Subject: AC servo motor for our packaging machines

We build film-wrapping and cartoning machines and need an AC servo motor to drive their feed and sealing axes. We would take 3,000 a year.

It must give 12 Nm at standstill, 9 Nm continuously at 3000 rpm and 36 Nm for short peaks. Our drives run on 400 V mains with a 560 V link, and supply 10 A steadily and 30 A at peak. They read a sine-cosine encoder with 1024 periods and absolute position within one turn, and a thermistor line. Print marks show any jerk, so the motor has to turn smoothly at a few rpm. Operators thread film by hand, so the shaft must turn freely with power off.

The gearbox is fixed: 130 j6 collar and 165 mm hole circle as in IEC FF165, four 11 mm holes, and a 24 k6 x 50 mm shaft with an 8 x 7 x 40 key and M8 centre thread. Its M10 screws go in from the motor's side. A belt version puts 1530 N sideways on the middle of the shaft end, and 300 N along it.

Motors stand side by side, so nothing may stand more than 1 mm outside the flange's 140 mm square at the sides or below. We have 380 mm behind the flange face, cables aside, and 140 mm above the shaft axis. One fitter lifts it: 18 kg at most.

Halls reach 40 °C and are hosed down. We need IP65, with IP64 at the shaft, and have no cooling air or water. The bearings should run 20,000 h without attention.

Cables leave to the rear. Fitters cut them to length on site and connect them with hand tools; jackets are 12 mm (power) and 8 mm (feedback).

We know you as a motor works with its own machine shop, and that your presses free only one piece a stroke.

---

**What the shaft and the drive ask for**

Two load cases size the motor. The first is torque: 12 Nm held at standstill and 9 Nm at 3000 rpm, about 2.8 kW, with no cooling air. The second is the belt. Its 1530 N acts 25 mm outside the flange face, and the bearing centres lie 25.5 and 253.5 mm behind that face. The front bearing therefore carries 1530 x 278.5 / 228 = 1870 N and the rear one 340 N.

**Magnets instead of an induction rotor**

An induction rotor needs no magnets, but it makes heat in its own bars. Without a fan, much of that heat leaves through the shaft and bearings, where the grease is the limit. I choose surface magnets on a laminated core.

The stator is 120 mm outside with a 70 mm bore, 100 mm long. At 12 Nm the shear stress in the gap is 12,000 / (2 x π x 35² x 100) = 0.016 N/mm², modest enough for a self-cooled machine. The rotor is 68.8 mm over its band, which leaves 0.6 mm of air gap.

**Turns between the current limit and the voltage limit**

Thirty-six slots and six poles take eighteen coils of 18 turns, so each phase has 108 turns in series. I estimate 1.53 Nm/A. That means 12 / 1.53 = 7.8 A at standstill and 24 A at 36 Nm. With 80 turns the standstill current would be 10.6 A, over the drive's limit. The motor's own voltage at 3000 rpm is 1.53 / √3 x 314 = 278 V, and a 560 V link can give about 396 V, so there is margin for speed.

Each turn is two 0.95 mm wires. Copper loss at standstill is 3 x 0.49 Ω x 7.8² = 89 W cold.

**Smooth turning at a few rpm**

Magnets pull toward the teeth every 10 degrees. I split them into four rows of six and step each row by 2.5 degrees, so that the rows' pulls largely cancel. One rotor sheet serves all rows: it has four key notches, and each group of 50 sheets sits on the key by a different one. Lands on the rim locate the magnets. A 20 g magnet pulls outward with 0.02 x 0.032 x 314² = 63 N at 3000 rpm. The wound glass band holds that even without the glue: a row's six magnets put 6 x 63 / (2 x π) = 60 N into 25 x 0.4 mm of it, or 6 N/mm², and cured glass tape bears several hundred.

**A body that lets the M10 screws in**

A full 140 mm square would cover the flange holes. A round 140 mm tube would clear them, but its wall outside the 124 mm spigot seats is only 8 mm, which leaves 1.5 mm on each side of an M5 thread. I take a square with stepped corner grooves. The nearest body face is 12.1 mm from each screw's centre, so a 16 mm socket head has 4 mm to spare. The ridges beside the grooves hold the M5 threads.

This section is constant, so the housing is extruded in 6063, sawn to 246 mm and bored. A casting would need draft: 1 degree over that length takes 4.3 mm a side from a wall that is 10 mm over the stator.

The stator is shrunk in 0.22 mm tight. At 130 °C, where the thermistors trip, aluminium's greater growth leaves about 0.07 mm. Snap rings stand at both ends of the stack.

**Shaft and bearings**

The shaft is C45, turned and ground. At 36 Nm, counting only the 20 mm round left beside the keyway, torsion is 16 x 36,000 / (π x 20³) = 23 N/mm². In the circlip groove the belt's bending is 1530 x 41 / (π x 28.6³ / 32) = 27 N/mm². With a notch factor of 5, and torsion added, that makes about 140, where C45 bears about 200 in rotating bending.

A 6306 bearing in front fixes the shaft both ways. A circlip and a shoulder hold its inner ring, and a 3 mm steel retainer clamps its outer ring. With a 29.6 kN rating its fatigue life is (29,600 / 1870)³ million turns, or 22,000 h at 3000 rpm. The rear spring pushes the shaft forward. At 160 N it would make 460 N with the belt version's 300 N pulling outward: an equivalent load of 0.56 x 1870 + 1.97 x 460 = 1950 N and about 19,000 h, just short of the 20,000 h asked. The spring gives those 160 N when pressed from 4 to 2.4 mm, so its seat leaves it 3 mm, and 160 x 1 / 1.6 = 100 N. With 30 N more for tolerances, the load is 0.56 x 1870 + 1.97 x 430 = 1890 N and the life about 21,000 h. If the 300 N pushes inward, about 200 N is left and the 22,000 h hold. A 6205 floats behind on a wave spring, so heat growth doesn't load the pair. Both have shields that don't rub, since rubbing seals would heat the grease. The lip seal in the flange keeps dirt out.

**Castings, sheets and small pieces**

The flange shield and rear shield are gravity die cast in A356 and turned; ribs tie their bearing hubs to the spigots. The rear cover, box base and lid are thinner, and are pressure die cast in A380. Two hundred sheets a motor for each core make 600,000 of each kind a year, so both are stamped. As the press frees one piece a stroke, rotor and stator sheets come from separate strips, at the price of more scrap. Slot liners, wedges and collars are polyester.

Bearings, seals, magnets, encoder, glands, terminals and fasteners are bought.

**Encoder on a soft plate**

The encoder's shaft is drawn into the motor shaft by a central screw. Its body hangs on a 0.3 mm spring-steel plate, whose stepped wings reach posts 100 mm apart. The plate gives along the axis as the housing grows, but is stiff round it.

**Cables cut on site**

Round plug connectors would be quick to swap, but need crimped contacts and made-up cables. A terminal box suits cables cut on site: screw clamps for power, push-in terminals for signals. The glands take 7 to 13 mm and 5 to 9 mm jackets. They sit in an arch on the box's base and the lid's hood is open below, so the lid lifts straight off a wired box. Each cable shield has its own clamp, and a cast wall parts power from feedback.

Inside, the phase and thermistor leads rise through one bushed opening and the encoder lead through another, all ending in plugs. Bare feet and serrated washers carry the earth from the box to the motor's body.

**Assembly and service**

The wound stator is impregnated and tested, then dropped into the housing at 160 °C, and the rear shield is screwed on. The rotor is built up with the front bearing and flange shield. Its magnets can pull sideways with an estimated 600 N, so it goes in on a press, held between centres. Encoder, box, board and covers follow. In service, four screws open the terminals and four others the encoder.

**Check against the brief**

- Torque and speed: 12 and 36 Nm need 7.8 and 24 A, within the drive's 10 and 30 A, by calculation. Whether it holds 12 Nm at standstill and 9 Nm at 3000 rpm in 40 °C air without overheating is to be tested; at 9 Nm I expect the winding near 102 °C with the flange on a 255 mm plate.
- Smooth running: to be tested.
- Hand threading: no brake or gearing holds the shaft, but some magnet and seal drag remains, which has still to be measured.
- Gearbox and M10 screws: met, with a 130 j6 collar, four 11 mm holes on 165 mm, and a 24 k6 x 50 mm end with its key and M8 thread.
- Space: met. The body is 140 mm square, flush with the flange, which leaves 1 mm a side for the extrusion's tolerance and paint; the power gland ends 341 mm behind the flange face, of 380 allowed, and the hood is 122 mm above the axis, of 140.
- Mass: met by estimate. I allowed 14 kg at the start; the pieces add up to about 15.3 kg, under the 18 kg limit, to be weighed.
- Shaft load: the shaft's own strength is met by calculation. The front bearing's fatigue life is 22,000 h sideways and with the 300 N pushing inward, and about 21,000 h with the 300 N pulling outward. That is only 5 to 10 % over the 20,000 h, without the rotor's weight and the magnets' side pull, so it isn't shown yet. The life must be worked out with both before the belt version is released, and a bearing of higher rating fitted if it falls short. A trial must show that the softly pressed rear spring, even at its weakest, still slides the rear bearing against its O-ring.
- 20,000 h without attention: counted as missed at full load in a 40 °C hall. A polyurea grease would last an estimated 10,000 h there, and about 20,000 h in 20 °C air. Both bearings are therefore ordered with a PFPE grease, which ages more slowly in such heat, but costs more and protects less against rust. Its life at their temperature has still to be worked out with the bearing maker. That and the trial of the rear spring hold up release of every motor.
- IP65, and IP64 at the shaft: to be tested.
- Drive signals: met by the chosen sine-cosine encoder, with 1024 periods and absolute position within one turn, and three thermistors.
- Cables: met, rearward and with hand tools.

Grease life is the main weakness. The encoder is the next: its room runs at an estimated 95 °C, so the bought unit is ordered for 115 °C.

design.py (build123d, millimetres) builds the pieces and their assembly, and ends with product, the parts list, where each made piece names the folder of its shop programs. Its other words: bodies: what moves as one, the first standing still; joins: how the copies of a body hold; joints: a tree, each at 0 in the pose drawn; cables: drawn only; order: each copy with the way it comes from, and how far; show: about six seconds of the product at work; stands: false if it is held, hung or bolted down; mounted: what a wall, door or bench holds; in_place: wound, tied or threaded where it sits; carries: the load of its use; yearly: how many are made in a year; spec: the ratings, loads, sizes and flows of such a product; drives: what moves each axis; tools: tool points with their payload; tolerances: datums, sizes and fits that matter, by piece. Part 1 of 2:

FILE: design.py
"""AC servo motor, 140 mm frame: 12 N m, 3000 rpm, six poles, sine-cosine encoder, no brake.

The flange face is x = 0 and the shaft points to -x. Round pieces are built about their own z, which points to the rear.
"""
import math

from build123d import *


# ---- Frame
FRAME = 140
HALF = FRAME / 2  # also the height of the axis
RIDGE = 44.5  # from the middle of a flat to the wall of the corner groove
RIDGE_BEVEL = 3
LAND = 55  # where the 45 degree land of the groove meets that wall
FLANGE_T = 12
SEAM_X = 258  # housing to rear shield
COVER_X = 310
LENGTH = 315
STOCK, SHIELD_STOCK = 0.5, 1  # on machined faces of the pressure die castings, and of the gravity-cast shields
PITCH = {3: 0.5, 4: 0.7, 5: 0.8, 8: 1.25, 16: 1.5, 20: 1.5}
CLEAR = {3: 3.4, 4: 4.5, 5: 5.5}

# ---- Flange shield: IEC 60072 FF165
FLANGE_BEVEL = 5
FLANGE_DRAFT = 1.5
COLLAR_D, COLLAR_H = 130, 3.5
J6_BAND = (-0.011, 0.014)  # ISO 286, of the collar
MOUNT_PCD, MOUNT_D = 165, 11
DISH_D, DISH_X = 91, 8
SEAL_BOSS_D, SEAL_BOSS_X = 55, 3
TIE_R, TIE_ANGLE = 73, 30  # four M5 screws, one to a ridge, set like a pinwheel
TIE_SINK_D, TIE_SINK = 9.5, 5.5
SEAL_D, SEAL_W, SEAL_DEPTH = 47, 7, 7.3  # DIN 3760 seat
THROAT_D = 42  # lets the shaft circlip through
RELIEF_D, RELIEF_X = 64, 12.5  # clear of the inner ring and the seal
FRONT_BEARING = (30, 72, 19, 44.6)  # 6306 C3 (bore, outside, width, shoulder): 1530 N on the shaft's end load it with 1870 N, 22000 h at 3000 rpm
FRONT_BEARING_X, SEAT_GRIP = 16, 0.01  # seat and shaft together take 12 of its 13 to 28 microns of clearance
FRONT_BEARING_END = FRONT_BEARING_X + FRONT_BEARING[2]
RETAINER_NIP = 0.2  # the outer ring stands proud of the hub, so that the retainer is sprung on it with about 2.5 kN, hot or cold
FRONT_HUB_D, FRONT_HUB_X = 82, FRONT_BEARING_END - RETAINER_NIP
RETAINER_D, RETAINER_T, RETAINER_LUG_D = 78, 3, 11
RETAINER_SCREW_R, RETAINER_BOSS_D, RETAINER_THREAD = 41, 9, 10
FRONT_RIBS = 8

# ---- Spigots with their O-rings
SPIGOT_D, SPIGOT_L, SPIGOT_PLAY, SPIGOT_WALL = 124, 7, 0.06, 5
CORD = 2.5
GROOVE_AT, GROOVE_W, GROOVE_DEPTH = 1.8, 3, 2  # squeezes the cord by 19 % and is 81 % full
MOUTH_FLARE, MOUTH_L = 0.7, 1.7  # each seat opens wider than its O-ring
DOWEL_AT, DOWEL_D, DOWEL_L, DOWEL_DEPTH = (-14, 64), 3, 10, 5  # clocks each shield to the housing

# ---- Stator
STATOR_D, STATOR_BORE = 120, 70
STATOR_SHRINK, ROTOR_SHRINK = 0.22, 0.03  # interference of the two stacks; the housing keeps 0.07 of it at 130 C, where the thermistors trip
TAB_W, TAB_H, TAB_PLAY = 6, 1.2, 0.3  # a tab on every sheet clocks the stack as it drops into the hot housing
SHEET_T, SHEETS = 0.5, 200
STACK = SHEET_T * SHEETS
STACK_X = 75
SLOTS, POLES = 36, 6
SLOT_ANGLE = 360 / SLOTS
TOOTH_W, SLOT_MOUTH = 3.3, 1.6
SLOT_FROM, SLOT_CENTRE = 36, 49  # tooth tips, and the centre of the round bottom
LINER_T, LINER_CUFF, LINER_PLAY = 0.25, 3, 0.04  # liner in slot and wedge in liner slide with that play, which the resin fills
WEDGE_T, WEDGE_LAP = 0.5, 4.5  # the wedge is a U: its legs lap the liner's so far, which is the creepage to the tooth tips
COIL_SPAN, COIL_TURN = 5, 370  # slots; all eighteen coils come off one former with this mean turn, so each phase has 0.49 ohm
HEAD_R, HEAD_T, HEAD_H, LEG_W = 37.5, 6.2, 7.5, 6  # the coil heads lie in three layers round one another: V inside, then W, then U
FAN_H = 10  # the legs reach their layer so far from the stack
SEPARATOR_T, SEPARATOR_H = 0.5, 20.5  # a collar between each two layers, from there to 3 past the tallest head
CORD_T, CORD_ANGLES = 0.7, range(5, 360, 20)  # lacing, at every second tooth
COIL_START = (0, 2 * SLOT_ANGLE, 4 * SLOT_ANGLE)  # first slot of U, W and V
LEAD_ANGLES, STAR_ANGLES = (90, 110, 100), (32, 50, 60)  # where each phase leaves its first and its last coil
JUMPER_ANGLES = (35, 75)  # from a coil's first slot
LEAD_D, BEAD_LEAD_D = 2.8, 1.1  # over sleeve or insulation
BEAD_H, BEAD_ANGLES = 2, (75, 82, 74)  # a thermistor lies on one coil of each phase

# ---- Housing
HOUSING_L = SEAM_X - FLANGE_T
EXTRUDED_BORE, ROUGH_BORE = 118, 123.2  # as drawn from the die, and round the coil heads
STACK_Z = STACK_X - FLANGE_T
SEAT_ENDS, SEAT_LEAD = (STACK_Z - 5.5, 186), 3  # the stator's seat runs on under the front screws of the box
SPIGOT_SEAT_L = SPIGOT_L + 2
SNAP_WIRE, SNAP_GAP, SNAP_PLAY = 3.2, 22, 0.3  # a DIN 7993 B120 ring at each end of the stack; their grooves are square
SNAP_Z = (STACK_Z - SNAP_PLAY - SNAP_WIRE / 2, STACK_Z + STACK + SNAP_WIRE / 2)
SNAP_GROOVES = [(STACK_Z - SNAP_PLAY - SNAP_WIRE, STACK_Z - 0.2), (STACK_Z + STACK - 0.1, STACK_Z + STACK + SNAP_WIRE)]
VOID_R, VOID_SKIN, VOID_FROM, VOID_SHORT = 65, 3, 20, 30.5  # hollows in the ridges
TIE_THREAD = 15

# ---- Rotor
CORE_D, CORE_BORE = 60, 34
CORE_HOLE_D, CORE_HOLE_R = 8, 23.5
MAGNET_T, MAGNET_ARC, MAGNET_ROWS = 4, 48, 4
MAGNET_L = STACK / MAGNET_ROWS
STAGGER = SLOT_ANGLE / MAGNET_ROWS  # one slot pitch in all, against cogging
PIP_W, PIP_H = 6, 0.8  # lands on the sheet's rim that set each magnet within 0.14
CORE_KEY_W, CORE_KEY_H, CORE_KEYWAY_DEPTH = 6, 4, 2.5  # DIN 6885-3
NOTCH_W, NOTCH_R = CORE_KEY_W + 0.05, CORE_BORE / 2 - CORE_KEYWAY_DEPTH + CORE_KEY_H + 0.2
ROW_ANGLES = [180 / POLES + (row - 1.5) * STAGGER for row in range(MAGNET_ROWS)]  # from the key to a pole
NOTCH_ANGLES = [pole * 360 / POLES - angle for pole, angle in zip((0, 3, 1, 4), ROW_ANGLES)]  # each row's sheets sit on the key by another notch
ROTOR_D = CORE_D + 2 * MAGNET_T
BAND_T, BAND_LAP = 0.4, 4  # leaves 0.6 of air gap
RING_D, RING_BORE = ROTOR_D - 0.1, CORE_BORE - 0.05  # 0.08 tight, and 0.05 at 100 C
RING_W, RING_HOLES, RING_HOLE_D, RING_HOLE_R = 8, 12, 5, 26

# ---- Shaft: IEC 60072 end 24 k6 x 50 with a DIN 6885 key and a DIN 332 M8 centre
END_D, END_L, END_THREAD, CENTRE_D = 24, 50, 19, 10.3
K6 = 0.01  # the middle of the k6 band
K6_BAND = (0.002, 0.015)  # ISO 286, of the shaft's end and both bearing seats
KEY_W, KEY_H, KEY_L, KEYWAY_DEPTH = 8, 7, 40, 4
KEYWAY_GRIP = 0.02  # P9
KEY_ANGLE = 55  # from +y toward the top
SHAFT_GROOVE_D, SHAFT_GROOVE_W = 28.6, 1.6  # DIN 471 30 x 1.5
SHOULDER_D, TAIL_D, STUB_D = 38, 31, 20
REAR_BEARING = (25, 52, 15, 33.6)  # 6205 C3
REAR_BEARING_X, SHAFT_END_X = 246, 269
PILOT_D, PILOT_DEPTH, PILOT_THREAD = 10, 9, 20  # the encoder's seat

# ---- Rear shield and cover
SHIELD_L = COVER_X - SEAM_X
SHIELD_DRAFT = 0.7  # its sides lean in a little
SHIELD_INSET = 0.65  # what that draft takes off at the rear
SEAT_STOCK = 1.7  # the top is cast high and milled flush with the housing
ROOM_D, FLOOR_T = 132, 4  # encoder room
WAVE_H, WAVE_T = 3, 0.8  # the wave spring is 4 high when free; pressed to 3 it gives 100 N, which spares the front bearing
FLOAT_PLAY = 0.02  # the rear outer ring slides
REAR_HUB_D, REAR_HUB_Z = 63, (-14, 9)
CREEP_CORD, CREEP_GROOVE_W, CREEP_GROOVE_D = 2, 2.5, 55.4  # an O-ring, squeezed by 15 %, keeps that ring from creeping round in the warm seat
CREEP_Z = REAR_BEARING_X + REAR_BEARING[2] / 2 - SEAM_X
SPRING_SEAT_Z = REAR_BEARING_X + REAR_BEARING[2] + WAVE_H - SEAM_X
REAR_RIBS = 6
COVER_T, COVER_WALL = LENGTH - COVER_X, 3
COVER_ANGLE = 90 - TIE_ANGLE  # four M4 screws in the other ridges
COVER_THREAD, COVER_SINK_D = 9, 8.96  # ISO 10642 M4
PRY_AT, PRY_W, PRY_H = (40.5, 61), 8, 1.5  # two opposite notches take a screwdriver, to lever the cover out of its O-ring

# ---- Encoder and torque plate
ENCODER_D, ENCODER_L, ENCODER_X = 50, 28, 272
ENCODER_SHAFT_D, ENCODER_GRIP = 16, 23
ENCODER_SCREW_R = 17
ENCODER_LEAD_Z, ENCODER_LEAD_ANGLE = 13, 70
PLATE_T, PLATE_W, PLATE_BEND_R = 0.3, 22, 1.2
PLATE_D, PLATE_HOLE, PLATE_CORNER = 44, 22, 3
PLATE_STEP_AT, PLATE_STEP, PLATE_TIP = 42, 7, 56  # long wings spare the encoder's bearings as the housing grows; a low step keeps them stiff round the axis
POST_R, POST_D, POST_THREAD = 50, 8, 7
POST_Z = ENCODER_X - PLATE_T + PLATE_STEP - SEAM_X
PLATE_SWING = 7  # degrees each way, to set the encoder's zero

# ---- Terminal box: its pieces are built about the middle of the base, z up
BOX_X, BOX_L, BOX_W = 245, 128, 72
GASKET_T, GASKET_SET = 2, 1.3  # closed-cell foam under the base, as cut and on its stops: 35 %
LID_GASKET_T, LID_GAP = 3.2, 2  # moulded sponge under the lid: 38 %
STOP_D = 7  # the stops round the screws of base and lid
PAD_D, PAD_DEPTH, SEAT_DEPTH = 8.5, 0.5, 0.3  # bare spot faces that carry the earth: on the motor under the base's feet, in the base under its screws
FAN_WASHER_D, FAN_WASHER_T = 8, 0.5  # DIN 6798 A, M4
FOOT_L, FOOT_W, FOOT_H = 120, 60, 1.5
BASE_H, BASE_FLOOR, RIM_W = 9, 3.5, 4
BOX_DRAFT = 1
LID_SCREW = (58, 30.5)
LID_PAD_R = 8
BASE_SCREW = (53, 14)
BASE_THREAD, BOSS_THREAD, EARTH_THREAD = 8, 6, 7.5
WINDOW_X, WINDOW = -30, (20, 36, 6)  # length, width and corner radius: the phase plug passes through its bush
SIGNAL_HOLE, SIGNAL_HOLE_D = (26.5, 16), 17  # the encoder plug passes through its bush
BUSH_PLAY, BUSH_WALL, BUSH_ENDS, BUSH_FLANGE_W, BUSH_FLANGE_T = 0.15, 1.35, (-9, 6), 1.5, 1.2
BOARD_X, BOARD_W, BOARD_T, BOARD_Z = (-48, 15.5), 58, 1.6, 11.5
BOARD_NOTCH_X, BOARD_NOTCH_W = -19, 40
BOARD_HOLES = [(-44, -25), (-44, 25), (11.5, -16.5), (11.5, 25)]  # the last one earths the encoder lead's shield
SCREEN_X, SCREEN_Y, SCREEN_T, SCREEN_Z = (17.5, 34.5), 3.5, 2.4, 27  # a wall between the power cores and the feedback pairs
EARTH_AT, EARTH_Z = (29, -24.5), 12
WASHER_T, LOCK_WASHER_T = 0.8, 0.9  # under the earth screw
LID_WALL, LID_RIM_H = 2.8, 4.5
WAIST_Y, WAIST_Z = 33.4, 16
SHOULDER_Z, CROWN_Y = 27.5, 24  # the bevel runs from the side wall to the hood's top
NOSE_Z, NOSE_X = 16.5, -30
LID_H, HOOD_H = 36.5, 40
STEP_X, HOOD_END, HOOD_LIFT = (39, 46.5), 82, 3  # the hood's lower edge stands above the lid's
RECESS_R, LID_BLEND = 5, 1.5  # round the screws, and on both edges of each shoulder
BASE_Z = FRAME + GASKET_SET
LID_Z = BASE_Z + BASE_H + LID_GAP

# ---- Cable entry: an arch on the base holds both glands, and the hood is open below it, so the lid lifts straight off a wired box
ARCH_X, ARCH_Y, ARCH_Z, ARCH_LEAN, ARCH_R = (68, 72), 30, 38.5, 12, 6  # the gasket's land, half the foot, top, flanks, corners
SHELF_Y, SHELF_T = 33, 3
CABLE_Y, CABLE_Z = (-13.5, 16), 23  # power, feedback
GLANDS = ((20, 7, 24, 24, 13), (16, 6, 18, 21, 9))  # thread, its length, spanner size, height, thickest cable
CLAMP_X, CLAMP_Z, CLAMP_SPAN, CLAMP_THREAD = 42, 23.5, 19, 10  # each cable has its own clamp, on two posts
CLAMP_SHUT = (8.5, 5.5)  # the round that each closes to: power shields are 9 to 11 across, feedback shields 6 to 8
CLAMP_L, CLAMP_W, CLAMP_T, CLAMP_CORNER = 27, 10, 1.2, 3
VEE_ANGLE, VEE_W, VEE_R = 30, 10, 2.5  # the clamp's roof; the cradle under it has the same flanks
CRADLE_L, CRADLE_W, CRADLE_WALL = 15, 9, 2.8

# ---- Connectors on the board: power on the -y side, signals on the +y side
POWER_Y, POWER_PITCH, POWER_PIN_D, PHASE_SOCKET_X, SUPPLY_TERMINAL_X = -11.5, 10.16, 1.8, -12, 1
SIGNAL_PITCH, SPRING_PITCH = 2, 2.5
ENCODER_SOCKET, FEEDBACK_TERMINAL = (-3, 24.5), (-3.5, 15)
THERMISTOR_SOCKET, THERMISTOR_TERMINAL = (-33, 24.5), (-22, 24.5)
PLUG_GRIP = 0.06

# ---- Shaft cap
CAP_L, CAP_WALL = 58, 1.6
CAP_FLANGE_D, CAP_END_R = 40, 5
CAP_GRIP = 2.5  # the straight part of its bore
BULGE_H, BULGE_W, BULGE_L = 18.3, 14, 54


def tan(angle):
    return math.tan(math.radians(angle))


def polar(radius, angle):
    return radius * math.cos(math.radians(angle)), radius * math.sin(math.radians(angle))


def corners(x, y):
    return [(x, y), (-x, y), (-x, -y), (x, -y)]


def mirrored(half):
    """A whole outline from its right half, which runs upward."""
    return [*half, *[(-p[0], *p[1:]) for p in reversed(half)]]


ON_FLOOR = (Align.CENTER, Align.CENTER, Align.MIN)
TIE_HOLES = [polar(TIE_R, TIE_ANGLE + 90 * k) for k in range(4)]
COVER_HOLES = [polar(TIE_R, COVER_ANGLE + 90 * k) for k in range(4)]
MOUNT_HOLES = [polar(MOUNT_PCD / 2, 45 + 90 * k) for k in range(4)]
POSTS = [(POST_R, 0), (-POST_R, 0)]
ENCODER_SCREWS = [polar(ENCODER_SCREW_R, 90 + 120 * k) for k in range(3)]
RETAINER_SCREWS = [polar(RETAINER_SCREW_R, 45 + 90 * k) for k in range(4)]
CLAMP_SCREWS = [(CLAMP_X, y + side * CLAMP_SPAN / 2) for y in CABLE_Y for side in (-1, 1)]
HOUSING_PADS, SHIELD_PADS = ([(side * BASE_SCREW[1], x) for side in (1, -1)] for x in (BOX_X - BASE_SCREW[0] - FLANGE_T, BOX_X + BASE_SCREW[0] - SEAM_X))


def outline(points, plane=Plane.XY):
    """A sketch through (x, y) or (x, y, corner radius)."""
    with BuildSketch(plane) as sketch:
        with BuildLine():
            Polyline(*[p[:2] for p in points], close=True)
        make_face()
        for p in points:
            if len(p) > 2:
                fillet(sketch.vertices().sort_by_distance(p[:2])[0], p[2])
    return sketch.sketch


def half_section(points):
    """A sketch through (radius, z), to be revolved about z."""
    return outline(points, Plane.XZ)


def drill_depth(size, thread):
    return thread + 2 * PITCH[size]


def drilled(places, d, depth):
    """Holes that run from each place along its -z."""
    with Locations(*places):
        Cylinder(d / 2, depth, align=(Align.CENTER, Align.CENTER, Align.MAX), mode=Mode.SUBTRACT)


def tapped(places, size, thread):
    """Blind threads at their major diameter, with the core hole below."""
    drilled(places, size, thread)
    drilled(places, size - PITCH[size], drill_depth(size, thread))


def from_above(points, z):
    return [Location((x, y, z)) for x, y in points]


def from_below(points, z):
    return [Location((x, y, z), (180, 0, 0)) for x, y in points]


def from_top_flat(points, depth=0):
    """On the motor's top, at (across, along the axis)."""
    return [Location((x, HALF - depth, z), (-90, 0, 0)) for x, z in points]


def earth_pads(points):
    """The spot-faced threads that the box base stands on."""
    drilled(from_top_flat(points), PAD_D, PAD_DEPTH)
    tapped(from_top_flat(points, PAD_DEPTH), 4, BASE_THREAD)


def bosses(points, z, d, height, draft=2):
    """Drafted bosses that stand on z; d is the size at the top."""
    with Locations(*from_above(points, z)):
        Cone(d / 2 + height * tan(draft), d / 2, height, align=ON_FLOOR)


def frame_points(inset=0, top=None, radius=1):
    """The body's section: a square with a stepped groove along each corner."""
    flat, wall = HALF - inset, RIDGE - inset
    bevel = HALF + RIDGE - RIDGE_BEVEL - inset * math.sqrt(2)
    land = RIDGE + LAND - inset * math.sqrt(2)
    top = top or flat
    eighth = [(flat, bevel - flat), (bevel - wall, wall), (land - wall, wall)]
    quarter = [*eighth, *[(y, x) for x, y in reversed(eighth)]]
    half = [*[(x, -y) for x, y in reversed(quarter)], *quarter[:-1], (bevel - top, top)]
    return [(x, y, radius) for x, y in mirrored(half)]


def spigot_points(d, z, way):
    """The turned side of a spigot with its O-ring groove, from the shoulder at z to the tip."""
    r, floor = (d - SPIGOT_PLAY) / 2, d / 2 - GROOVE_DEPTH
    steps = [(r, 0), (r, GROOVE_AT), (floor, GROOVE_AT), (floor, GROOVE_AT + GROOVE_W), (r, GROOVE_AT + GROOVE_W), (r, SPIGOT_L - 0.8), (r - 0.5, SPIGOT_L)]
    return [(a, z + way * b) for a, b in steps]


def rib(sections):
    """A drafted radial rib along +x through (z, from radius, to radius, width)."""
    with BuildPart() as part:
        loft([outline([(a, -w / 2), (b, -w / 2), (b, w / 2), (a, w / 2)], Plane.XY.offset(z)) for z, a, b, w in sections], ruled=True)
    return part.part


# ---------------------------------------------------------------- frame

def flange_casting():
    collar, dish, boss, hub = COLLAR_D / 2 + SHIELD_STOCK, DISH_D / 2, SEAL_BOSS_D / 2, FRONT_HUB_D / 2
    spigot, ring = SPIGOT_D / 2 + SHIELD_STOCK, SPIGOT_D / 2 - SPIGOT_WALL
    seal, throat, relief, seat = (d / 2 - SHIELD_STOCK for d in (SEAL_D, THROAT_D, RELIEF_D, FRONT_BEARING[1]))
    face, back, tip = -COLLAR_H - SHIELD_STOCK, FLANGE_T + SHIELD_STOCK, FLANGE_T + SPIGOT_L + SHIELD_STOCK
    seal_floor, relief_floor = SEAL_BOSS_X + SEAL_DEPTH - SHIELD_STOCK, RELIEF_X + SHIELD_STOCK
    bevel = HALF - FLANGE_BEVEL
    plate = mirrored([(bevel, -HALF, 4), (HALF, -bevel, 4), (HALF, bevel, 4), (bevel, HALF, 4)])
    with BuildPart() as casting:
        extrude(outline(plate, Plane.XY.offset(back)), FLANGE_T + 2 * SHIELD_STOCK, dir=(0, 0, -1), taper=FLANGE_DRAFT)
        drilled(from_above([(0, 0)], back), SPIGOT_D - 2, 2 * FLANGE_T)
        revolve(half_section([
            (seal, SEAL_BOSS_X - SHIELD_STOCK), (boss, SEAL_BOSS_X - SHIELD_STOCK), (boss + 0.4, DISH_X, 1.5), (dish - 0.6, DISH_X, 2.5), (dish, face),
            (collar, face), (collar + 0.2, 0), (spigot + 0.3, FLANGE_T), (spigot, tip),
            (ring, tip), (ring - 0.7, 1, 2), (dish + 4.2, 1, 2), (dish + 3.5, FLANGE_T, 3), (hub + 0.8, FLANGE_T, 2), (hub, FRONT_HUB_X + SHIELD_STOCK),
            (seat + 0.2, FRONT_HUB_X + SHIELD_STOCK), (seat - 0.5, FRONT_BEARING_X + SHIELD_STOCK), (relief, FRONT_BEARING_X + SHIELD_STOCK), (relief - 0.3, relief_floor),
            (throat, relief_floor), (throat - 0.25, seal_floor), (seal - 0.45, seal_floor)]), Axis.Z)
        bosses(RETAINER_SCREWS, FLANGE_T - 1, RETAINER_BOSS_D, FRONT_HUB_X + SHIELD_STOCK + 1 - FLANGE_T, 1.5)
        with PolarLocations(0, FRONT_RIBS):
            add(rib([(DISH_X + 2, hub - 2, ring + 1, 4), (FLANGE_T + 5, hub - 2, ring + 1, 3.6), (FRONT_HUB_X - 7, hub - 2, hub - 1, 2.8)]))
            add(rib([(0, dish + 2, ring + 1, 4.6), (DISH_X + 2, dish + 2, ring + 1, 4)]))
    return casting.part


def flange_bore_points():
    """The turned bore, from the hub's end to the seal's mouth."""
    seat = (FRONT_BEARING[1] - SEAT_GRIP) / 2
    return [(seat + 0.6, FRONT_HUB_X), (seat, FRONT_HUB_X - 1), (seat, FRONT_BEARING_X), (RELIEF_D / 2, FRONT_BEARING_X), (RELIEF_D / 2, RELIEF_X),
            (THROAT_D / 2, RELIEF_X), (THROAT_D / 2, SEAL_BOSS_X + SEAL_DEPTH), (SEAL_D / 2, SEAL_BOSS_X + SEAL_DEPTH),
            (SEAL_D / 2, SEAL_BOSS_X + 1), (SEAL_D / 2 + 0.35, SEAL_BOSS_X)]


def make_flange_shield():
    collar, tip, hub, boss = COLLAR_D / 2, FLANGE_T + SPIGOT_L, RETAINER_SCREW_R + RETAINER_BOSS_D, SEAL_BOSS_D / 2 + 2
    with BuildPart() as shield:
        add(flange_casting())
        revolve(half_section([(0, SEAL_BOSS_X - 2), (0, FRONT_HUB_X + 2), (hub, FRONT_HUB_X + 2), (hub, FRONT_HUB_X), *flange_bore_points(),
                              (boss, SEAL_BOSS_X), (boss, SEAL_BOSS_X - 2)]), Axis.Z, mode=Mode.SUBTRACT)
        revolve(half_section([(FRAME, FLANGE_T), *spigot_points(SPIGOT_D, FLANGE_T, 1), (collar - 10, tip), (collar - 10, tip + 2), (FRAME, tip + 2)]), Axis.Z, mode=Mode.SUBTRACT)
        revolve(half_section([(FRAME, 0), (collar, 0), (collar, 0.5 - COLLAR_H), (collar - 0.5, -COLLAR_H), (boss, -COLLAR_H), (boss, -FLANGE_T), (FRAME, -FLANGE_T)]), Axis.Z, mode=Mode.SUBTRACT)
        drilled(from_below(MOUNT_HOLES, 0), MOUNT_D, FLANGE_T)
        drilled(from_below(TIE_HOLES, 0), CLEAR[5], FLANGE_T)
        drilled(from_below(TIE_HOLES, 0), TIE_SINK_D, TIE_SINK)
        drilled(from_above([DOWEL_AT], FLANGE_T), DOWEL_D + 0.1, DOWEL_DEPTH + 1)
        tapped(from_above(RETAINER_SCREWS, FRONT_HUB_X), 4, RETAINER_THREAD)
    return shield.part


def make_bearing_retainer():
    """It clamps the front bearing's outer ring against the shoulder of its seat."""
    with BuildPart() as retainer:
        with BuildSketch() as flat:
            Circle(RETAINER_D / 2)
            with Locations(*RETAINER_SCREWS):
                Circle(RETAINER_LUG_D / 2)
            fillet([v for v in flat.vertices() if abs(Vector(v).length - RETAINER_D / 2) < 0.01 and abs(v.Y) > RETAINER_LUG_D], 4)
            Circle(RELIEF_D / 2, mode=Mode.SUBTRACT)
            with Locations(*RETAINER_SCREWS):
                Circle(CLEAR[4] / 2, mode=Mode.SUBTRACT)
        extrude(amount=RETAINER_T)
    return retainer.part


def housing_section():
    """The extrusion. The ridges that take screws have the shorter hollow."""
    skin, wall = HALF - VOID_SKIN, RIDGE - VOID_SKIN
    with BuildSketch() as voids:
        add(outline([(0, VOID_FROM), (skin, VOID_FROM), (skin, VOID_SHORT), (0, VOID_SHORT)]))
        add(outline([(0, -wall), (skin - 1.5, -wall), (skin, 1.5 - wall), (skin, -VOID_FROM), (0, -VOID_FROM)]))
        Circle(VOID_R, mode=Mode.SUBTRACT)
        fillet(voids.vertices(), 1.5)
    with BuildSketch() as section:
        add(outline(frame_points()))
        Circle(EXTRUDED_BORE / 2, mode=Mode.SUBTRACT)
        with Locations((STATOR_D / 2, 0)):  # for the stator's tabs; boring the spigot seats takes it away there
            RectangleRounded(2 * (TAB_H + TAB_PLAY), TAB_W + TAB_PLAY, 0.4, mode=Mode.SUBTRACT)
            Rectangle(3, TAB_W + TAB_PLAY, align=(Align.MAX, Align.CENTER), mode=Mode.SUBTRACT)
        with PolarLocations(0, 4):
            add(voids.sketch, mode=Mode.SUBTRACT)
    return section.sketch


def make_housing():
    """z = 0 is its front end."""
    spigot, rough, seat, (front, rear) = SPIGOT_D / 2, ROUGH_BORE / 2, STATOR_D / 2, SEAT_ENDS
    mouth = [(spigot + MOUTH_FLARE, 0), (spigot, MOUTH_L), (spigot, SPIGOT_SEAT_L), (rough, SPIGOT_SEAT_L + 1)]
    with BuildPart() as housing:
        extrude(housing_section(), HOUSING_L)
        revolve(half_section([(0, 0), *mouth, (rough, front - SEAT_LEAD), (seat, front), (seat, rear), (rough, rear + SEAT_LEAD),
                              *[(r, HOUSING_L - z) for r, z in reversed(mouth)], (0, HOUSING_L)]), Axis.Z, mode=Mode.SUBTRACT)
        for low, high in SNAP_GROOVES:
            drilled(from_above([(0, 0)], high), STATOR_D + SNAP_WIRE, high - low)
        tapped(from_below(TIE_HOLES, 0) + from_above(TIE_HOLES, HOUSING_L), 5, TIE_THREAD)
        for d, depth in ((DOWEL_D - 0.2, DOWEL_DEPTH + 0.5), (DOWEL_D - 0.02, DOWEL_DEPTH)):  # drilled, then reamed
            drilled(from_below([DOWEL_AT], 0) + from_above([DOWEL_AT], HOUSING_L), d, depth)
        with BuildSketch(Plane.ZX.offset(HALF)):
            with Locations((BOX_X + WINDOW_X - FLANGE_T, 0)):
                RectangleRounded(*WINDOW)
        extrude(amount=-15, mode=Mode.SUBTRACT)
        earth_pads(HOUSING_PADS)
    return housing.part


def rear_shield_casting():
    room, hub, spigot, ring = ROOM_D / 2 - SHIELD_STOCK, REAR_HUB_D / 2, SPIGOT_D / 2 + SHIELD_STOCK, SPIGOT_D / 2 - SPIGOT_WALL + 0.5
    seat, throat = REAR_BEARING[1] / 2 - SHIELD_STOCK, THROAT_D / 2 - SHIELD_STOCK
    front, back = REAR_HUB_Z
    tip, rim = -SPIGOT_L - SHIELD_STOCK, SHIELD_L + SHIELD_STOCK
    with BuildPart() as casting:
        extrude(outline(frame_points(top=HALF + SEAT_STOCK, radius=1.5), Plane.XY.offset(-SHIELD_STOCK)), SHIELD_L + 2 * SHIELD_STOCK, dir=(0, 0, 1), taper=SHIELD_DRAFT)
        revolve(half_section([(0, -2), (ring + 2, -2), (ring + 2, FLOOR_T), (room - 1.2, FLOOR_T, 2), (room, rim), (0, rim)]), Axis.Z, mode=Mode.SUBTRACT)
        revolve(half_section([
            (seat + 0.2, front - SHIELD_STOCK), (hub, front - SHIELD_STOCK), (hub + 0.7, 0, 2), (ring - 0.5, 0, 2), (ring, tip), (spigot, tip), (spigot + 0.25, 0),
            (spigot, FLOOR_T), (hub + 0.4, FLOOR_T, 2), (hub, back, 2), (throat + 0.25, back), (throat, SPRING_SEAT_Z - SHIELD_STOCK), (seat - 0.5, SPRING_SEAT_Z - SHIELD_STOCK)]), Axis.Z)
        with PolarLocations(0, REAR_RIBS):
            add(rib([(front + 2, hub - 2, hub - 1, 2.8), (tip + 2, hub - 2, ring + 1, 3.1), (1, hub - 2, ring + 1, 3.5)]))
        bosses(POSTS, FLOOR_T, POST_D, POST_Z + SHIELD_STOCK - FLOOR_T)
        # two ribs under the top take the screws of the terminal box
        top = BOX_X + BASE_SCREW[0] - SEAM_X + 4.5
        with Locations((BASE_SCREW[1], 0), (-BASE_SCREW[1], 0)):
            add(rib([(FLOOR_T - 1, HALF - 13, HALF - 2, 10), (top, HALF - 12, HALF - 2, 8)]), rotation=(0, 0, 90))
    return casting.part


def make_rear_shield():
    """z = 0 is the face that meets the housing."""
    seat, room, hub, ring = (REAR_BEARING[1] + FLOAT_PLAY) / 2, ROOM_D / 2, REAR_HUB_D / 2 + 1, SPIGOT_D / 2 - SPIGOT_WALL - 1
    front, back = REAR_HUB_Z
    with BuildPart() as shield:
        add(rear_shield_casting())
        revolve(half_section([(0, front - 2), (hub, front - 2), (hub, front), (seat + 0.6, front), (seat, front + 1), (seat, SPRING_SEAT_Z),
                              (THROAT_D / 2, SPRING_SEAT_Z), (THROAT_D / 2, back + 1), (0, back + 1)]), Axis.Z, mode=Mode.SUBTRACT)
        revolve(half_section([(FRAME, 0), *spigot_points(SPIGOT_D, 0, -1), (ring, -SPIGOT_L), (ring, front), (FRAME, front)]), Axis.Z, mode=Mode.SUBTRACT)
        revolve(half_section([(0, SHIELD_L - SPIGOT_L - 0.3), (room, SHIELD_L - SPIGOT_L - 0.3), (room, SHIELD_L - MOUTH_L), (room + MOUTH_FLARE, SHIELD_L),
                              (FRAME, SHIELD_L), (FRAME, SHIELD_L + 2), (0, SHIELD_L + 2)]), Axis.Z, mode=Mode.SUBTRACT)
        split(bisect_by=Plane.XZ.offset(-HALF), keep=Keep.TOP)  # the seat of the terminal box
        drilled(from_above(POSTS, POST_Z + 2), POST_D + 1, 2)
        tapped(from_above(POSTS, POST_Z), 3, POST_THREAD)
        drilled(from_above(TIE_HOLES, SHIELD_L), CLEAR[5], SHIELD_L)
        drilled(from_above(TIE_HOLES, SHIELD_L), TIE_SINK_D, TIE_SINK)
        tapped(from_above(COVER_HOLES, SHIELD_L), 4, COVER_THREAD)
        drilled(from_below([DOWEL_AT], 0), DOWEL_D + 0.1, DOWEL_DEPTH + 1)
        drilled(from_above([(0, 0)], CREEP_Z + CREEP_GROOVE_W / 2), CREEP_GROOVE_D, CREEP_GROOVE_W)
        drilled(from_top_flat([(SIGNAL_HOLE[1], BOX_X + SIGNAL_HOLE[0] - SEAM_X)]), SIGNAL_HOLE_D, 15)
        earth_pads(SHIELD_PADS)
    return shield.part


def pry_notches():
    x, y = PRY_AT
    with BuildPart() as notches:
        with BuildSketch(Plane.XY.offset(-STOCK)):
            with Locations((x + PRY_W / 2, y), (-x - PRY_W / 2, -y)):
                RectangleRounded(PRY_W, PRY_W, 1)
        extrude(amount=PRY_H + STOCK, taper=5)
    return notches.part


def rear_cover_casting():
    spigot, ring = ROOM_D / 2 + STOCK, ROOM_D / 2 - 4.5
    with BuildPart() as casting:
        extrude(outline(frame_points(SHIELD_INSET, HALF, 1.5), Plane.XY.offset(-STOCK)), COVER_T + STOCK, dir=(0, 0, 1), taper=2)
        revolve(half_section([(0, -SPIGOT_L), (spigot - 0.2, -SPIGOT_L), (spigot + 0.1, 0), (0, 0)]), Axis.Z)
        revolve(half_section([(0, -SPIGOT_L), (ring, -SPIGOT_L), (ring - 0.6, COVER_T - COVER_WALL, 2), (0, COVER_T - COVER_WALL)]), Axis.Z, mode=Mode.SUBTRACT)
        add(pry_notches(), mode=Mode.SUBTRACT)
    return casting.part


def make_rear_cover():
    """z = 0 is the face that meets the rear shield."""
    with BuildPart() as cover:
        add(rear_cover_casting())
        revolve(half_section([(FRAME, 0), *spigot_points(ROOM_D, 0, -1), (FRAME, -SPIGOT_L)]), Axis.Z, mode=Mode.SUBTRACT)
        with Locations(*from_above(COVER_HOLES, COVER_T)):
            CounterSinkHole(CLEAR[4] / 2, COVER_SINK_D / 2, COVER_T, 90)
    return cover.part


# ---------------------------------------------------------------- stator

SLOT_R = SLOT_CENTRE * math.sin(math.radians(SLOT_ANGLE / 2)) - TOOTH_W / 2
LINED = LINER_PLAY + LINER_T
WEDGE_R = (SLOT_FROM * math.sin(math.radians(SLOT_ANGLE / 2)) - TOOTH_W / 2 - LINED) / (1 - math.sin(math.radians(SLOT_ANGLE / 2)))  # its nose touches both legs of the liner


def slot_side(x, inset=0):
    """Half the width of the slot on +x; the teeth between slots are parallel."""
    return x * tan(SLOT_ANGLE / 2) - (TOOTH_W / 2 + inset) / math.cos(math.radians(SLOT_ANGLE / 2))


def slot_shape(start, inset=0):
    """The slot from start to its round bottom."""
    x, y = polar(SLOT_R - inset, 90 + SLOT_ANGLE / 2)
    with BuildSketch() as slot:
        with BuildLine():
            Polyline((SLOT_CENTRE + x, y), (start, slot_side(start, inset)), (start, -slot_side(start, inset)), (SLOT_CENTRE + x, -y))
            ThreePointArc((SLOT_CENTRE + x, -y), (SLOT_CENTRE + SLOT_R - inset, 0), (SLOT_CENTRE + x, y))
        make_face()
    return slot.sketch


def make_stator_sheet():
    with BuildPart() as sheet:
        with BuildSketch():
            Circle((STATOR_D + STATOR_SHRINK) / 2)
            with Locations((STATOR_D / 2, 0)):
                RectangleRounded(2 * TAB_H, TAB_W, 0.4)
            Circle(STATOR_BORE / 2, mode=Mode.SUBTRACT)
            with PolarLocations(0, SLOTS):
                add(slot_shape(SLOT_FROM), mode=Mode.SUBTRACT)
            with PolarLocations(STATOR_BORE / 2, SLOTS):
                Rectangle(4, SLOT_MOUTH, mode=Mode.SUBTRACT)
        extrude(amount=SHEET_T)
    return sheet.part


def make_slot_liner():
    with BuildPart() as liner:
        with BuildSketch():
            add(slot_shape(SLOT_FROM, LINER_PLAY))
            add(slot_shape(SLOT_FROM - 1, LINER_PLAY + LINER_T), mode=Mode.SUBTRACT)
        extrude(amount=STACK + 2 * LINER_CUFF)
    return liner.part


def wedge_shape(end, inset=0):
    """The lined slot from a round nose at the tooth tips to end."""
    x, y = polar(WEDGE_R - inset, 90 + SLOT_ANGLE / 2)
    x, side = SLOT_FROM + WEDGE_R + x, slot_side(end, LINED + inset)
    with BuildSketch() as nose:
        with BuildLine():
            Polyline((x, -y), (end, -side), (end, side), (x, y))
            ThreePointArc((x, y), (SLOT_FROM + inset, 0), (x, -y))
        make_face()
    return nose.sketch


def wedge_section(play=LINER_PLAY):
    with BuildSketch() as section:
        add(wedge_shape(SLOT_FROM + WEDGE_LAP, play))
        add(wedge_shape(SLOT_FROM + WEDGE_LAP + 1, LINER_PLAY + WEDGE_T), mode=Mode.SUBTRACT)
    return section.sketch


def make_slot_wedge():
    with BuildPart() as wedge:
        extrude(wedge_section(), STACK + 2 * LINER_CUFF, dir=(0, 0, 1))
    return wedge.part


def head_r(layer):
    """The middle of that layer of coil heads: 0 is U, 1 is W, 2 is V."""
    return HEAD_R + HEAD_T / 2 + (2 - layer) * (HEAD_T + SEPARATOR_T)


def head_top(layer):
    """How far it stands from the stack: a head on a smaller circle takes up its wire by standing taller."""
    fan = math.hypot(FAN_H - LINER_CUFF, head_r(layer) - (HEAD_R + SLOT_CENTRE + SLOT_R) / 2)
    across = head_r(layer) * math.radians(COIL_SPAN * SLOT_ANGLE)
    return FAN_H + (COIL_TURN / 2 - STACK - across) / 2 - LINER_CUFF - fan + HEAD_H / 2


def make_coil(layer):
    """z = 0 is the middle of the stack."""
    # 18 turns of two 0.95 wires, 52 % copper in the slot, are drawn as their bundle
    span, cuff, low, top = COIL_SPAN * SLOT_ANGLE, STACK / 2 + LINER_CUFF, STACK / 2 + FAN_H, STACK / 2 + head_top(layer)
    over = math.degrees(LEG_W / 2 / (head_r(layer) - HEAD_T / 2))
    bundle = slot_shape(SLOT_FROM + WEDGE_R, LINED)
    with BuildSketch(Plane.XY.offset(low)) as upright:
        with Locations((head_r(layer), 0)):
            Rectangle(HEAD_T - 0.4, LEG_W)
    with BuildPart() as leg:
        loft([Pos(0, 0, cuff) * bundle, upright.sketch], ruled=True)
        extrude(upright.sketch, top - HEAD_H / 2 - low, dir=(0, 0, 1))
    with BuildPart() as coil:
        with PolarLocations(0, 2, 0, 2 * span):
            add(leg.part)
        with BuildSketch(Plane.XZ.rotated((0, 0, -over))):
            with Locations((head_r(layer), top - HEAD_H / 2)):
                RectangleRounded(HEAD_T, HEAD_H, 1)
        revolve(axis=Axis.Z, revolution_arc=span + 2 * over)
        mirror(about=Plane.XY)
        with BuildSketch():
            with PolarLocations(0, 2, 0, 2 * span):
                add(bundle)
                add(wedge_section(0), mode=Mode.SUBTRACT)
        extrude(amount=cuff, both=True)
    return coil.part


def make_phase_separator(layer):
    """The collar outside that layer of heads. Its strip's ends lap; they are drawn butted"""
    with BuildPart() as collar:
        with BuildSketch(Plane.XZ):
            with Locations((head_r(layer) + HEAD_T / 2, 0)):
                Rectangle(SEPARATOR_T, SEPARATOR_H, align=(Align.MIN, Align.MIN))
        revolve(axis=Axis.Z, revolution_arc=359.9)
    return collar.part


def make_lacing():
    """One stitch round heads, collars and jumpers; z = 0 is the end of the stack."""
    outer, top = head_r(0) + HEAD_T / 2, FAN_H + SEPARATOR_H
    with BuildSketch() as bunch:
        add(outline([(HEAD_R, FAN_H), (outer, FAN_H), (outer, head_top(0) + LEAD_D), (outer - HEAD_T, top), (HEAD_R + 1, top), (HEAD_R, head_top(2))]))
    with BuildPart() as stitch:
        with BuildSketch(Plane.XZ):
            offset(bunch.sketch, CORD_T)
            add(bunch.sketch, mode=Mode.SUBTRACT)
        extrude(amount=CORD_T / 2, both=True)
    return stitch.part


def make_thermistor():
    with BuildPart() as bead:
        Box(6, 3.5, BEAD_H, align=ON_FLOOR)
        fillet(bead.edges().filter_by(Axis.Z), 1)
    return bead.part


# ---------------------------------------------------------------- rotor

def shaft_points():
    """The shaft's outside from its driving end; z = 0 is the shoulder, flush with the flange."""
    end, front, rear = (END_D + K6) / 2, (FRONT_BEARING[0] + K6) / 2, (REAR_BEARING[0] + K6) / 2
    seat, shoulder, tail, stub = (CORE_BORE + ROTOR_SHRINK) / 2, SHOULDER_D / 2, TAIL_D / 2, STUB_D / 2
    bearing_end, seat_from, seat_to = FRONT_BEARING_END, STACK_X - RING_W, STACK_X + STACK + RING_W + 2
    stub_from = REAR_BEARING_X + REAR_BEARING[2] + 2
    return [(end - 1, -END_L), (end, 1 - END_L), (end, 0), (front - 1.2, 0), (front, 3),
            (front, FRONT_BEARING_X - SHAFT_GROOVE_W), (SHAFT_GROOVE_D / 2, FRONT_BEARING_X - SHAFT_GROOVE_W), (SHAFT_GROOVE_D / 2, FRONT_BEARING_X), (front, FRONT_BEARING_X),
            (front, bearing_end), (shoulder, bearing_end), (shoulder, seat_from), (seat, seat_from), (seat, seat_to), (tail, seat_to + 4),
            (tail, REAR_BEARING_X), (rear, REAR_BEARING_X), (rear, stub_from - 1.5), (rear - 0.6, stub_from), (stub, stub_from), (stub, SHAFT_END_X - 0.5), (stub - 0.5, SHAFT_END_X)]


def make_shaft():
    with BuildPart() as shaft:
        revolve(half_section([(0, 7 - END_L), (4, 2 - END_L), (CENTRE_D / 2, -END_L), *shaft_points(),
                              (PILOT_D / 2 + 0.6, SHAFT_END_X), (PILOT_D / 2, SHAFT_END_X - 1), (0, SHAFT_END_X - 1)]), Axis.Z)
        tapped(from_below([(0, 0)], -END_L), 8, END_THREAD)
        drilled(from_above([(0, 0)], SHAFT_END_X), PILOT_D, PILOT_DEPTH)
        tapped(from_above([(0, 0)], SHAFT_END_X), 5, PILOT_THREAD)
        with BuildSketch(Plane.YZ.offset(END_D / 2 - KEYWAY_DEPTH)):
            with Locations((0, -END_L / 2)):
                SlotOverall(KEY_L, KEY_W - KEYWAY_GRIP, rotation=90)
        extrude(amount=KEY_H, mode=Mode.SUBTRACT)
        with BuildSketch(Plane.YZ.offset(CORE_BORE / 2 - CORE_KEYWAY_DEPTH)):
            with Locations((0, STACK_X + STACK / 2)):
                SlotOverall(STACK, CORE_KEY_W - KEYWAY_GRIP, rotation=90)
        extrude(amount=KEY_H, mode=Mode.SUBTRACT)
    return shaft.part


def make_rotor_sheet():
    with BuildPart() as sheet:
        with BuildSketch():
            Circle(CORE_D / 2)
            with PolarLocations(CORE_D / 2, POLES, 180 / POLES):
                RectangleRounded(2 * PIP_H, PIP_W, 0.3)
            Circle(CORE_BORE / 2, mode=Mode.SUBTRACT)
            with Locations(*[Location(polar(NOTCH_R, angle), angle) for angle in NOTCH_ANGLES]):
                RectangleRounded(CORE_KEY_H, NOTCH_W, 0.3, align=(Align.MAX, Align.CENTER), mode=Mode.SUBTRACT)
            with PolarLocations(CORE_HOLE_R, POLES):  # under the poles' middles, where no flux runs
                Circle(CORE_HOLE_D / 2, mode=Mode.SUBTRACT)
        extrude(amount=SHEET_T)
    return sheet.part


def make_balance_ring():
    bore, rim = RING_BORE / 2, RING_D / 2
    with BuildPart() as ring:
        revolve(half_section([(bore + 0.5, 0), (rim - 0.5, 0), (rim, 0.5), (rim, RING_W - 0.5), (rim - 0.5, RING_W), (bore + 0.5, RING_W), (bore, RING_W - 0.5), (bore, 0.5)]), Axis.Z)
        with PolarLocations(RING_HOLE_R, RING_HOLES):  # for balancing putty
            Hole(RING_HOLE_D / 2)
    return ring.part


def make_magnet():
    with BuildPart() as magnet:
        with BuildSketch(Plane.XZ.rotated((0, 0, -MAGNET_ARC / 2))):
            with Locations((CORE_D / 2, 0)):
                Rectangle(MAGNET_T, MAGNET_L, align=(Align.MIN, Align.MIN))
        revolve(axis=Axis.Z, revolution_arc=MAGNET_ARC)
    return magnet.part


def make_rotor_band():
    with BuildPart() as band:
        with BuildSketch():
            Circle(ROTOR_D / 2 + BAND_T)
            Circle(ROTOR_D / 2, mode=Mode.SUBTRACT)
        extrude(amount=STACK + 2 * BAND_LAP)
    return band.part


def cap_bulge(inset, z):
    """The ridge over the key, from z to its bevelled end."""
    with BuildPart() as bulge:
        with BuildSketch(Plane.XY.offset(z)):
            with Locations((BULGE_H - inset - 6, 0)):
                RectangleRounded(12, BULGE_W - 2 * inset, 4 - inset)
        extrude(amount=inset - BULGE_L - z, taper=1)
        chamfer(bulge.edges().group_by(Axis.Z)[0], 2.4 - 0.75 * inset)
    return bulge.part


def make_shaft_cap():
    """z = 0 is the mouth. It grips the shaft's end, and widens from there for draft."""
    grip, mouth, grip_z = END_D / 2 - 0.04, END_D / 2 + 0.55, 1 - END_L
    with BuildPart() as cap:
        revolve(half_section([(0, -CAP_L), (grip + CAP_WALL, -CAP_L, CAP_END_R), (mouth + CAP_WALL + 0.5, -CAP_WALL, 2.5),
                              (CAP_FLANGE_D / 2 - 0.1, -CAP_WALL), (CAP_FLANGE_D / 2, 0), (0, 0)]), Axis.Z)
        add(cap_bulge(0, -CAP_WALL / 2))
        revolve(half_section([(0, CAP_WALL - CAP_L), (grip - 0.3, CAP_WALL - CAP_L, CAP_END_R - CAP_WALL), (grip, grip_z), (grip, grip_z + CAP_GRIP), (mouth, 0), (0, 0)]), Axis.Z, mode=Mode.SUBTRACT)
        add(cap_bulge(CAP_WALL, 0), mode=Mode.SUBTRACT)
    return cap.part


# ---------------------------------------------------------------- encoder

def make_encoder_body():
    with BuildPart() as body:
        r, bore = ENCODER_D / 2, ENCODER_SHAFT_D / 2 + 0.05
        revolve(half_section([(bore, 0), (r, 0), (r, 12), (r - 0.5, 12), (r - 0.5, ENCODER_L, 2), (bore, ENCODER_L)]), Axis.Z)
        with Locations(Location((*polar(r, ENCODER_LEAD_ANGLE), ENCODER_LEAD_Z), ENCODER_LEAD_ANGLE)):
            Box(8, 14, 7)  # the keyed plug of its lead
        tapped(from_below(ENCODER_SCREWS, 0), 3, 7)
    return body.part


def make_encoder_shaft():
    """z = 0 is the collar that bears on the motor shaft."""
    pilot, r, bore = PILOT_D / 2 - 0.01, ENCODER_SHAFT_D / 2, CLEAR[5] / 2
    with BuildPart() as shaft:
        revolve(half_section([(bore, 1 - PILOT_DEPTH), (pilot - 0.5, 1 - PILOT_DEPTH), (pilot, 1.5 - PILOT_DEPTH), (pilot, 0), (r, 0), (r, ENCODER_GRIP), (bore, ENCODER_GRIP)]), Axis.Z)
    return shaft.part


def joggle(start, step_at, step, tip, t, r):
    """The side view of a strip with two square bends, on the plane XZ."""
    return outline([(start, 0), (step_at + t, 0, r + t), (step_at + t, step, r), (tip, step), (tip, step + t), (step_at, step + t, r + t), (step_at, t, r), (start, t)], Plane.XZ)


def make_torque_plate():
    """Its two stepped wings give along and across the axis, but not round it."""
    with BuildPart() as plate:
        extrude(joggle(0, PLATE_STEP_AT, PLATE_STEP, PLATE_TIP, PLATE_T, PLATE_BEND_R), PLATE_W / 2, both=True)
        fillet(plate.edges().filter_by(Axis.Z).group_by(Axis.X)[-1], PLATE_CORNER)
        with BuildSketch(Plane.XY.offset(PLATE_STEP)):
            SlotArc(Edge.make_circle(POST_R, start_angle=-PLATE_SWING, end_angle=PLATE_SWING), CLEAR[3])
        extrude(amount=PLATE_T, mode=Mode.SUBTRACT)
        mirror(about=Plane.YZ)
        Cylinder(PLATE_D / 2, PLATE_T, align=ON_FLOOR)
        Hole(PLATE_HOLE / 2)
        with Locations(*ENCODER_SCREWS):
            Hole(CLEAR[3] / 2)
    return plate.part


# ---------------------------------------------------------------- terminal box

def box_opening(z=0, inset=0):
    """What the base's rim leaves open."""
    rim, pad = RIM_W + inset, LID_PAD_R + inset
    with BuildSketch(Plane.XY.offset(z)) as opening:
        Rectangle(BOX_L - 2 * rim, BOX_W - 2 * rim)
        with Locations(*corners(LID_SCREW[0] + 5, LID_SCREW[1] + 5)):
            RectangleRounded(2 * pad + 10, 2 * pad + 10, pad, mode=Mode.SUBTRACT)
        if not inset:
            fillet([v for v in opening.vertices() if abs(v.X) > BOX_L / 2 - rim - 0.01 or abs(v.Y) > BOX_W / 2 - rim - 0.01], 1.2)
    return opening.sketch


def lid_corners(z, r):
    """Round the lid's four screws, in plan: open corners in front, slots at the rear."""
    x, y = LID_SCREW
    with BuildSketch(Plane.XY.offset(z)) as plan:
        with Locations((-x - 10, y + 10), (-x - 10, -y - 10)):
            RectangleRounded(20 + 2 * r, 20 + 2 * r, r)
        with Locations((x, y + 10), (x, -y - 10)):
            SlotCenterToCenter(20, 2 * r, rotation=90)
    return plan.sketch


def arch(grow, low, x, length):
    """The arch's outline, grown by so much, from the height low; it runs rearward from x."""
    foot, top = ARCH_Y + grow / math.cos(math.radians(ARCH_LEAN)), ARCH_Z + grow
    side = [(foot - (low - BASE_H) * tan(ARCH_LEAN), low), (foot - (top - BASE_H) * tan(ARCH_LEAN), top, ARCH_R + grow)]
    with BuildPart() as prism:
        extrude(outline(mirrored(side), Plane.YZ.offset(x)), length, dir=(1, 0, 0))
    return prism.part


def window(z, grow=0):
    length, width, radius = WINDOW
    with BuildSketch(Plane.XY.offset(z)) as opening:
        RectangleRounded(length + 2 * grow, width + 2 * grow, radius + grow)
    return opening.sketch


def vee_z(shut):
    """The apex of a cradle whose clamp closes to that round."""
    return CLAMP_Z + VEE_W / 2 * tan(VEE_ANGLE) - shut / math.cos(math.radians(VEE_ANGLE))

def cradle(shut):
    """The seat of a cable's bared shield, between the two posts of its clamp."""
    height, apex = CLAMP_Z - BASE_FLOOR, vee_z(shut)
    with BuildPart() as seat:
        with BuildSketch(Plane.XY.offset(BASE_FLOOR)):
            RectangleRounded(CRADLE_W + 2 * height * tan(2), CRADLE_L + 2 * height * tan(2), 2)
        extrude(amount=height - 0.5, taper=2)
        rise = apex + CRADLE_L * tan(VEE_ANGLE)
        extrude(outline([(0, apex, VEE_R), (CRADLE_L, rise), (CRADLE_L, rise + height), (-CRADLE_L, rise + height), (-CRADLE_L, rise)], Plane.YZ), CRADLE_W, both=True, mode=Mode.SUBTRACT)
    return seat.part


def base_pockets():
    """The cradles are cored out from below."""
    with BuildPart() as pockets:
        for y, shut in zip(CABLE_Y, CLAMP_SHUT):
            with BuildSketch():
                with Locations((CLAMP_X, y)):
                    RectangleRounded(CRADLE_W - 2 * CRADLE_WALL + 1.6, CRADLE_L - 4, 2)
            extrude(amount=vee_z(shut) - CRADLE_WALL, taper=2.6)
    return pockets.part


def box_base_casting():
    front, rear = ARCH_X
    with BuildPart() as casting:
        with BuildSketch(Plane.XY.offset(BASE_H)):
            RectangleRounded(BOX_L, BOX_W, 1.5)
        extrude(amount=FOOT_H - BASE_H, taper=1.7)
        with BuildSketch(Plane.XY.offset(FOOT_H)):
            RectangleRounded(FOOT_L, FOOT_W, 4)
        extrude(amount=-FOOT_H, taper=4)
        with BuildSketch(Plane.XY.offset(BASE_H)):  # the shelf that carries the arch
            with Locations((rear + 2 * STOCK, 0)):
                RectangleRounded(12, 2 * SHELF_Y, 0.8, align=(Align.MAX, Align.CENTER))
        extrude(amount=-SHELF_T, taper=3)
        with BuildPart():
            add(arch(0, BASE_H, front - 2, 8))
            extrude(outline([(front - 1, BASE_H), (rear + 2 * STOCK, BASE_H), (rear + 0.3, ARCH_Z), (front - 0.2, ARCH_Z)], Plane.XZ), BOX_W, both=True, mode=Mode.INTERSECT)
        with BuildSketch(Plane.XY.offset(BASE_H)):  # the lid is screwed down on these four bare stops
            RectangleRounded(BOX_L, BOX_W, 1.5)
            add(lid_corners(0, STOP_D / 2), mode=Mode.INTERSECT)
        extrude(amount=LID_GAP)
        with Locations(*from_below(corners(*BASE_SCREW), 0)):  # bare feet: they set the gasket and earth the motor
            Cylinder(STOP_D / 2, GASKET_SET + PAD_DEPTH + STOCK, align=ON_FLOOR)
        extrude(box_opening(BASE_H), BASE_H - BASE_FLOOR, dir=(0, 0, -1), taper=3.6, mode=Mode.SUBTRACT)
        bosses(BOARD_HOLES, BASE_FLOOR, 6.5, BOARD_Z - BASE_FLOOR)
        bosses([EARTH_AT], BASE_FLOOR, 9, EARTH_Z + SEAT_DEPTH - BASE_FLOOR)
        bosses(CLAMP_SCREWS, BASE_FLOOR, 6.5, CLAMP_Z - BASE_FLOOR)
        for y, shut in zip(CABLE_Y, CLAMP_SHUT):
            with Locations((CLAMP_X, y)):
                add(cradle(shut))
        with BuildSketch(Plane.XY.offset(BASE_FLOOR)):
            with Locations((sum(SCREEN_X) / 2, SCREEN_Y)):
                SlotOverall(SCREEN_X[1] - SCREEN_X[0], SCREEN_T + 2 * (SCREEN_Z - BASE_FLOOR) * tan(2))
        extrude(amount=SCREEN_Z - BASE_FLOOR, taper=2)
        fillet(casting.faces().filter_by(Plane.XY).filter_by_position(Axis.Z, BASE_FLOOR, BASE_FLOOR).edges(), 0.8)
        add(base_pockets(), mode=Mode.SUBTRACT)
        extrude(Pos(WINDOW_X, 0) * window(0), BASE_FLOOR + 1, dir=(0, 0, 1), taper=-3, mode=Mode.SUBTRACT)
    return casting.part


def make_box_base():
    screws, feet = corners(*BASE_SCREW), GASKET_SET + PAD_DEPTH
    with BuildPart() as base:
        add(box_base_casting())
        split(bisect_by=Plane.XY.offset(-feet), keep=Keep.TOP)
        split(bisect_by=Plane.YZ.offset(ARCH_X[1]), keep=Keep.BOTTOM)
        for y, gland in zip(CABLE_Y, GLANDS):
            drilled([Location((ARCH_X[1], y, CABLE_Z), (0, 90, 0))], gland[0], gland[1])
        drilled(from_above([SIGNAL_HOLE], BASE_FLOOR + 1), SIGNAL_HOLE_D, BASE_FLOOR + 1)
        drilled(from_above(screws, BASE_FLOOR + 1), PAD_D, SEAT_DEPTH + 1)
        drilled(from_above(screws, BASE_FLOOR), CLEAR[4], BASE_FLOOR + feet)
        drilled(from_above(corners(*LID_SCREW), BASE_H + LID_GAP), 4, BASE_H + LID_GAP)
        tapped(from_above(BOARD_HOLES, BOARD_Z), 3, BOSS_THREAD)
        tapped(from_above(CLAMP_SCREWS, CLAMP_Z), 3, CLAMP_THREAD)
        drilled(from_above([EARTH_AT], EARTH_Z + 1), 10, 1)
        tapped(from_above([EARTH_AT], EARTH_Z), 4, EARTH_THREAD)
    return base.part


def make_base_gasket():
    clear = BUSH_FLANGE_W + 0.25
    with BuildPart() as gasket:
        with BuildSketch():
            RectangleRounded(FOOT_L, FOOT_W, 4)
            with Locations((WINDOW_X, 0)):
                add(window(0, clear), mode=Mode.SUBTRACT)
            with Locations(SIGNAL_HOLE):
                Circle(SIGNAL_HOLE_D / 2 + clear, mode=Mode.SUBTRACT)
            with Locations(*corners(*BASE_SCREW)):
                Circle(STOP_D / 2 + 0.2, mode=Mode.SUBTRACT)
        extrude(amount=GASKET_T)
    return gasket.part


def make_lid_gasket():
    """One closed loop, along the rim and over the arch; z = 0 is the base's underside."""
    squeeze, (front, rear), step = (LID_GASKET_T - LID_GAP) / 2, ARCH_X, LID_SCREW[0]
    low = BASE_H - squeeze

    def plan(inset, end):
        side = [(inset - BOX_L / 2, BOX_W / 2 - inset), (step, BOX_W / 2 - inset), (step, SHELF_Y - inset), (end, SHELF_Y - inset)]
        return outline([*[(x, -y) for x, y in side], *reversed(side)])

    with BuildSketch() as opening:
        add(plan(RIM_W, front))
        add(lid_corners(0, LID_PAD_R), mode=Mode.SUBTRACT)
    with BuildPart() as gasket:
        with BuildSketch(Plane.XY.offset(low)):
            add(plan(0, rear))
            add(opening.sketch, mode=Mode.SUBTRACT)
            add(lid_corners(0, STOP_D / 2 + 0.2), mode=Mode.SUBTRACT)
        extrude(amount=LID_GASKET_T)
        add(arch(LID_GAP + squeeze, low, front, rear - front))
        add(arch(-squeeze, low - 1, front, rear - front), mode=Mode.SUBTRACT)
    return gasket.part


def lid_side(z):
    return BOX_W / 2 - z * tan(BOX_DRAFT)


def hood_points(low):
    """The hood's section across the box: (y, z)."""
    return mirrored([(lid_side(low), low), (lid_side(SHOULDER_Z), SHOULDER_Z, 1), (CROWN_Y, HOOD_H, 1)])
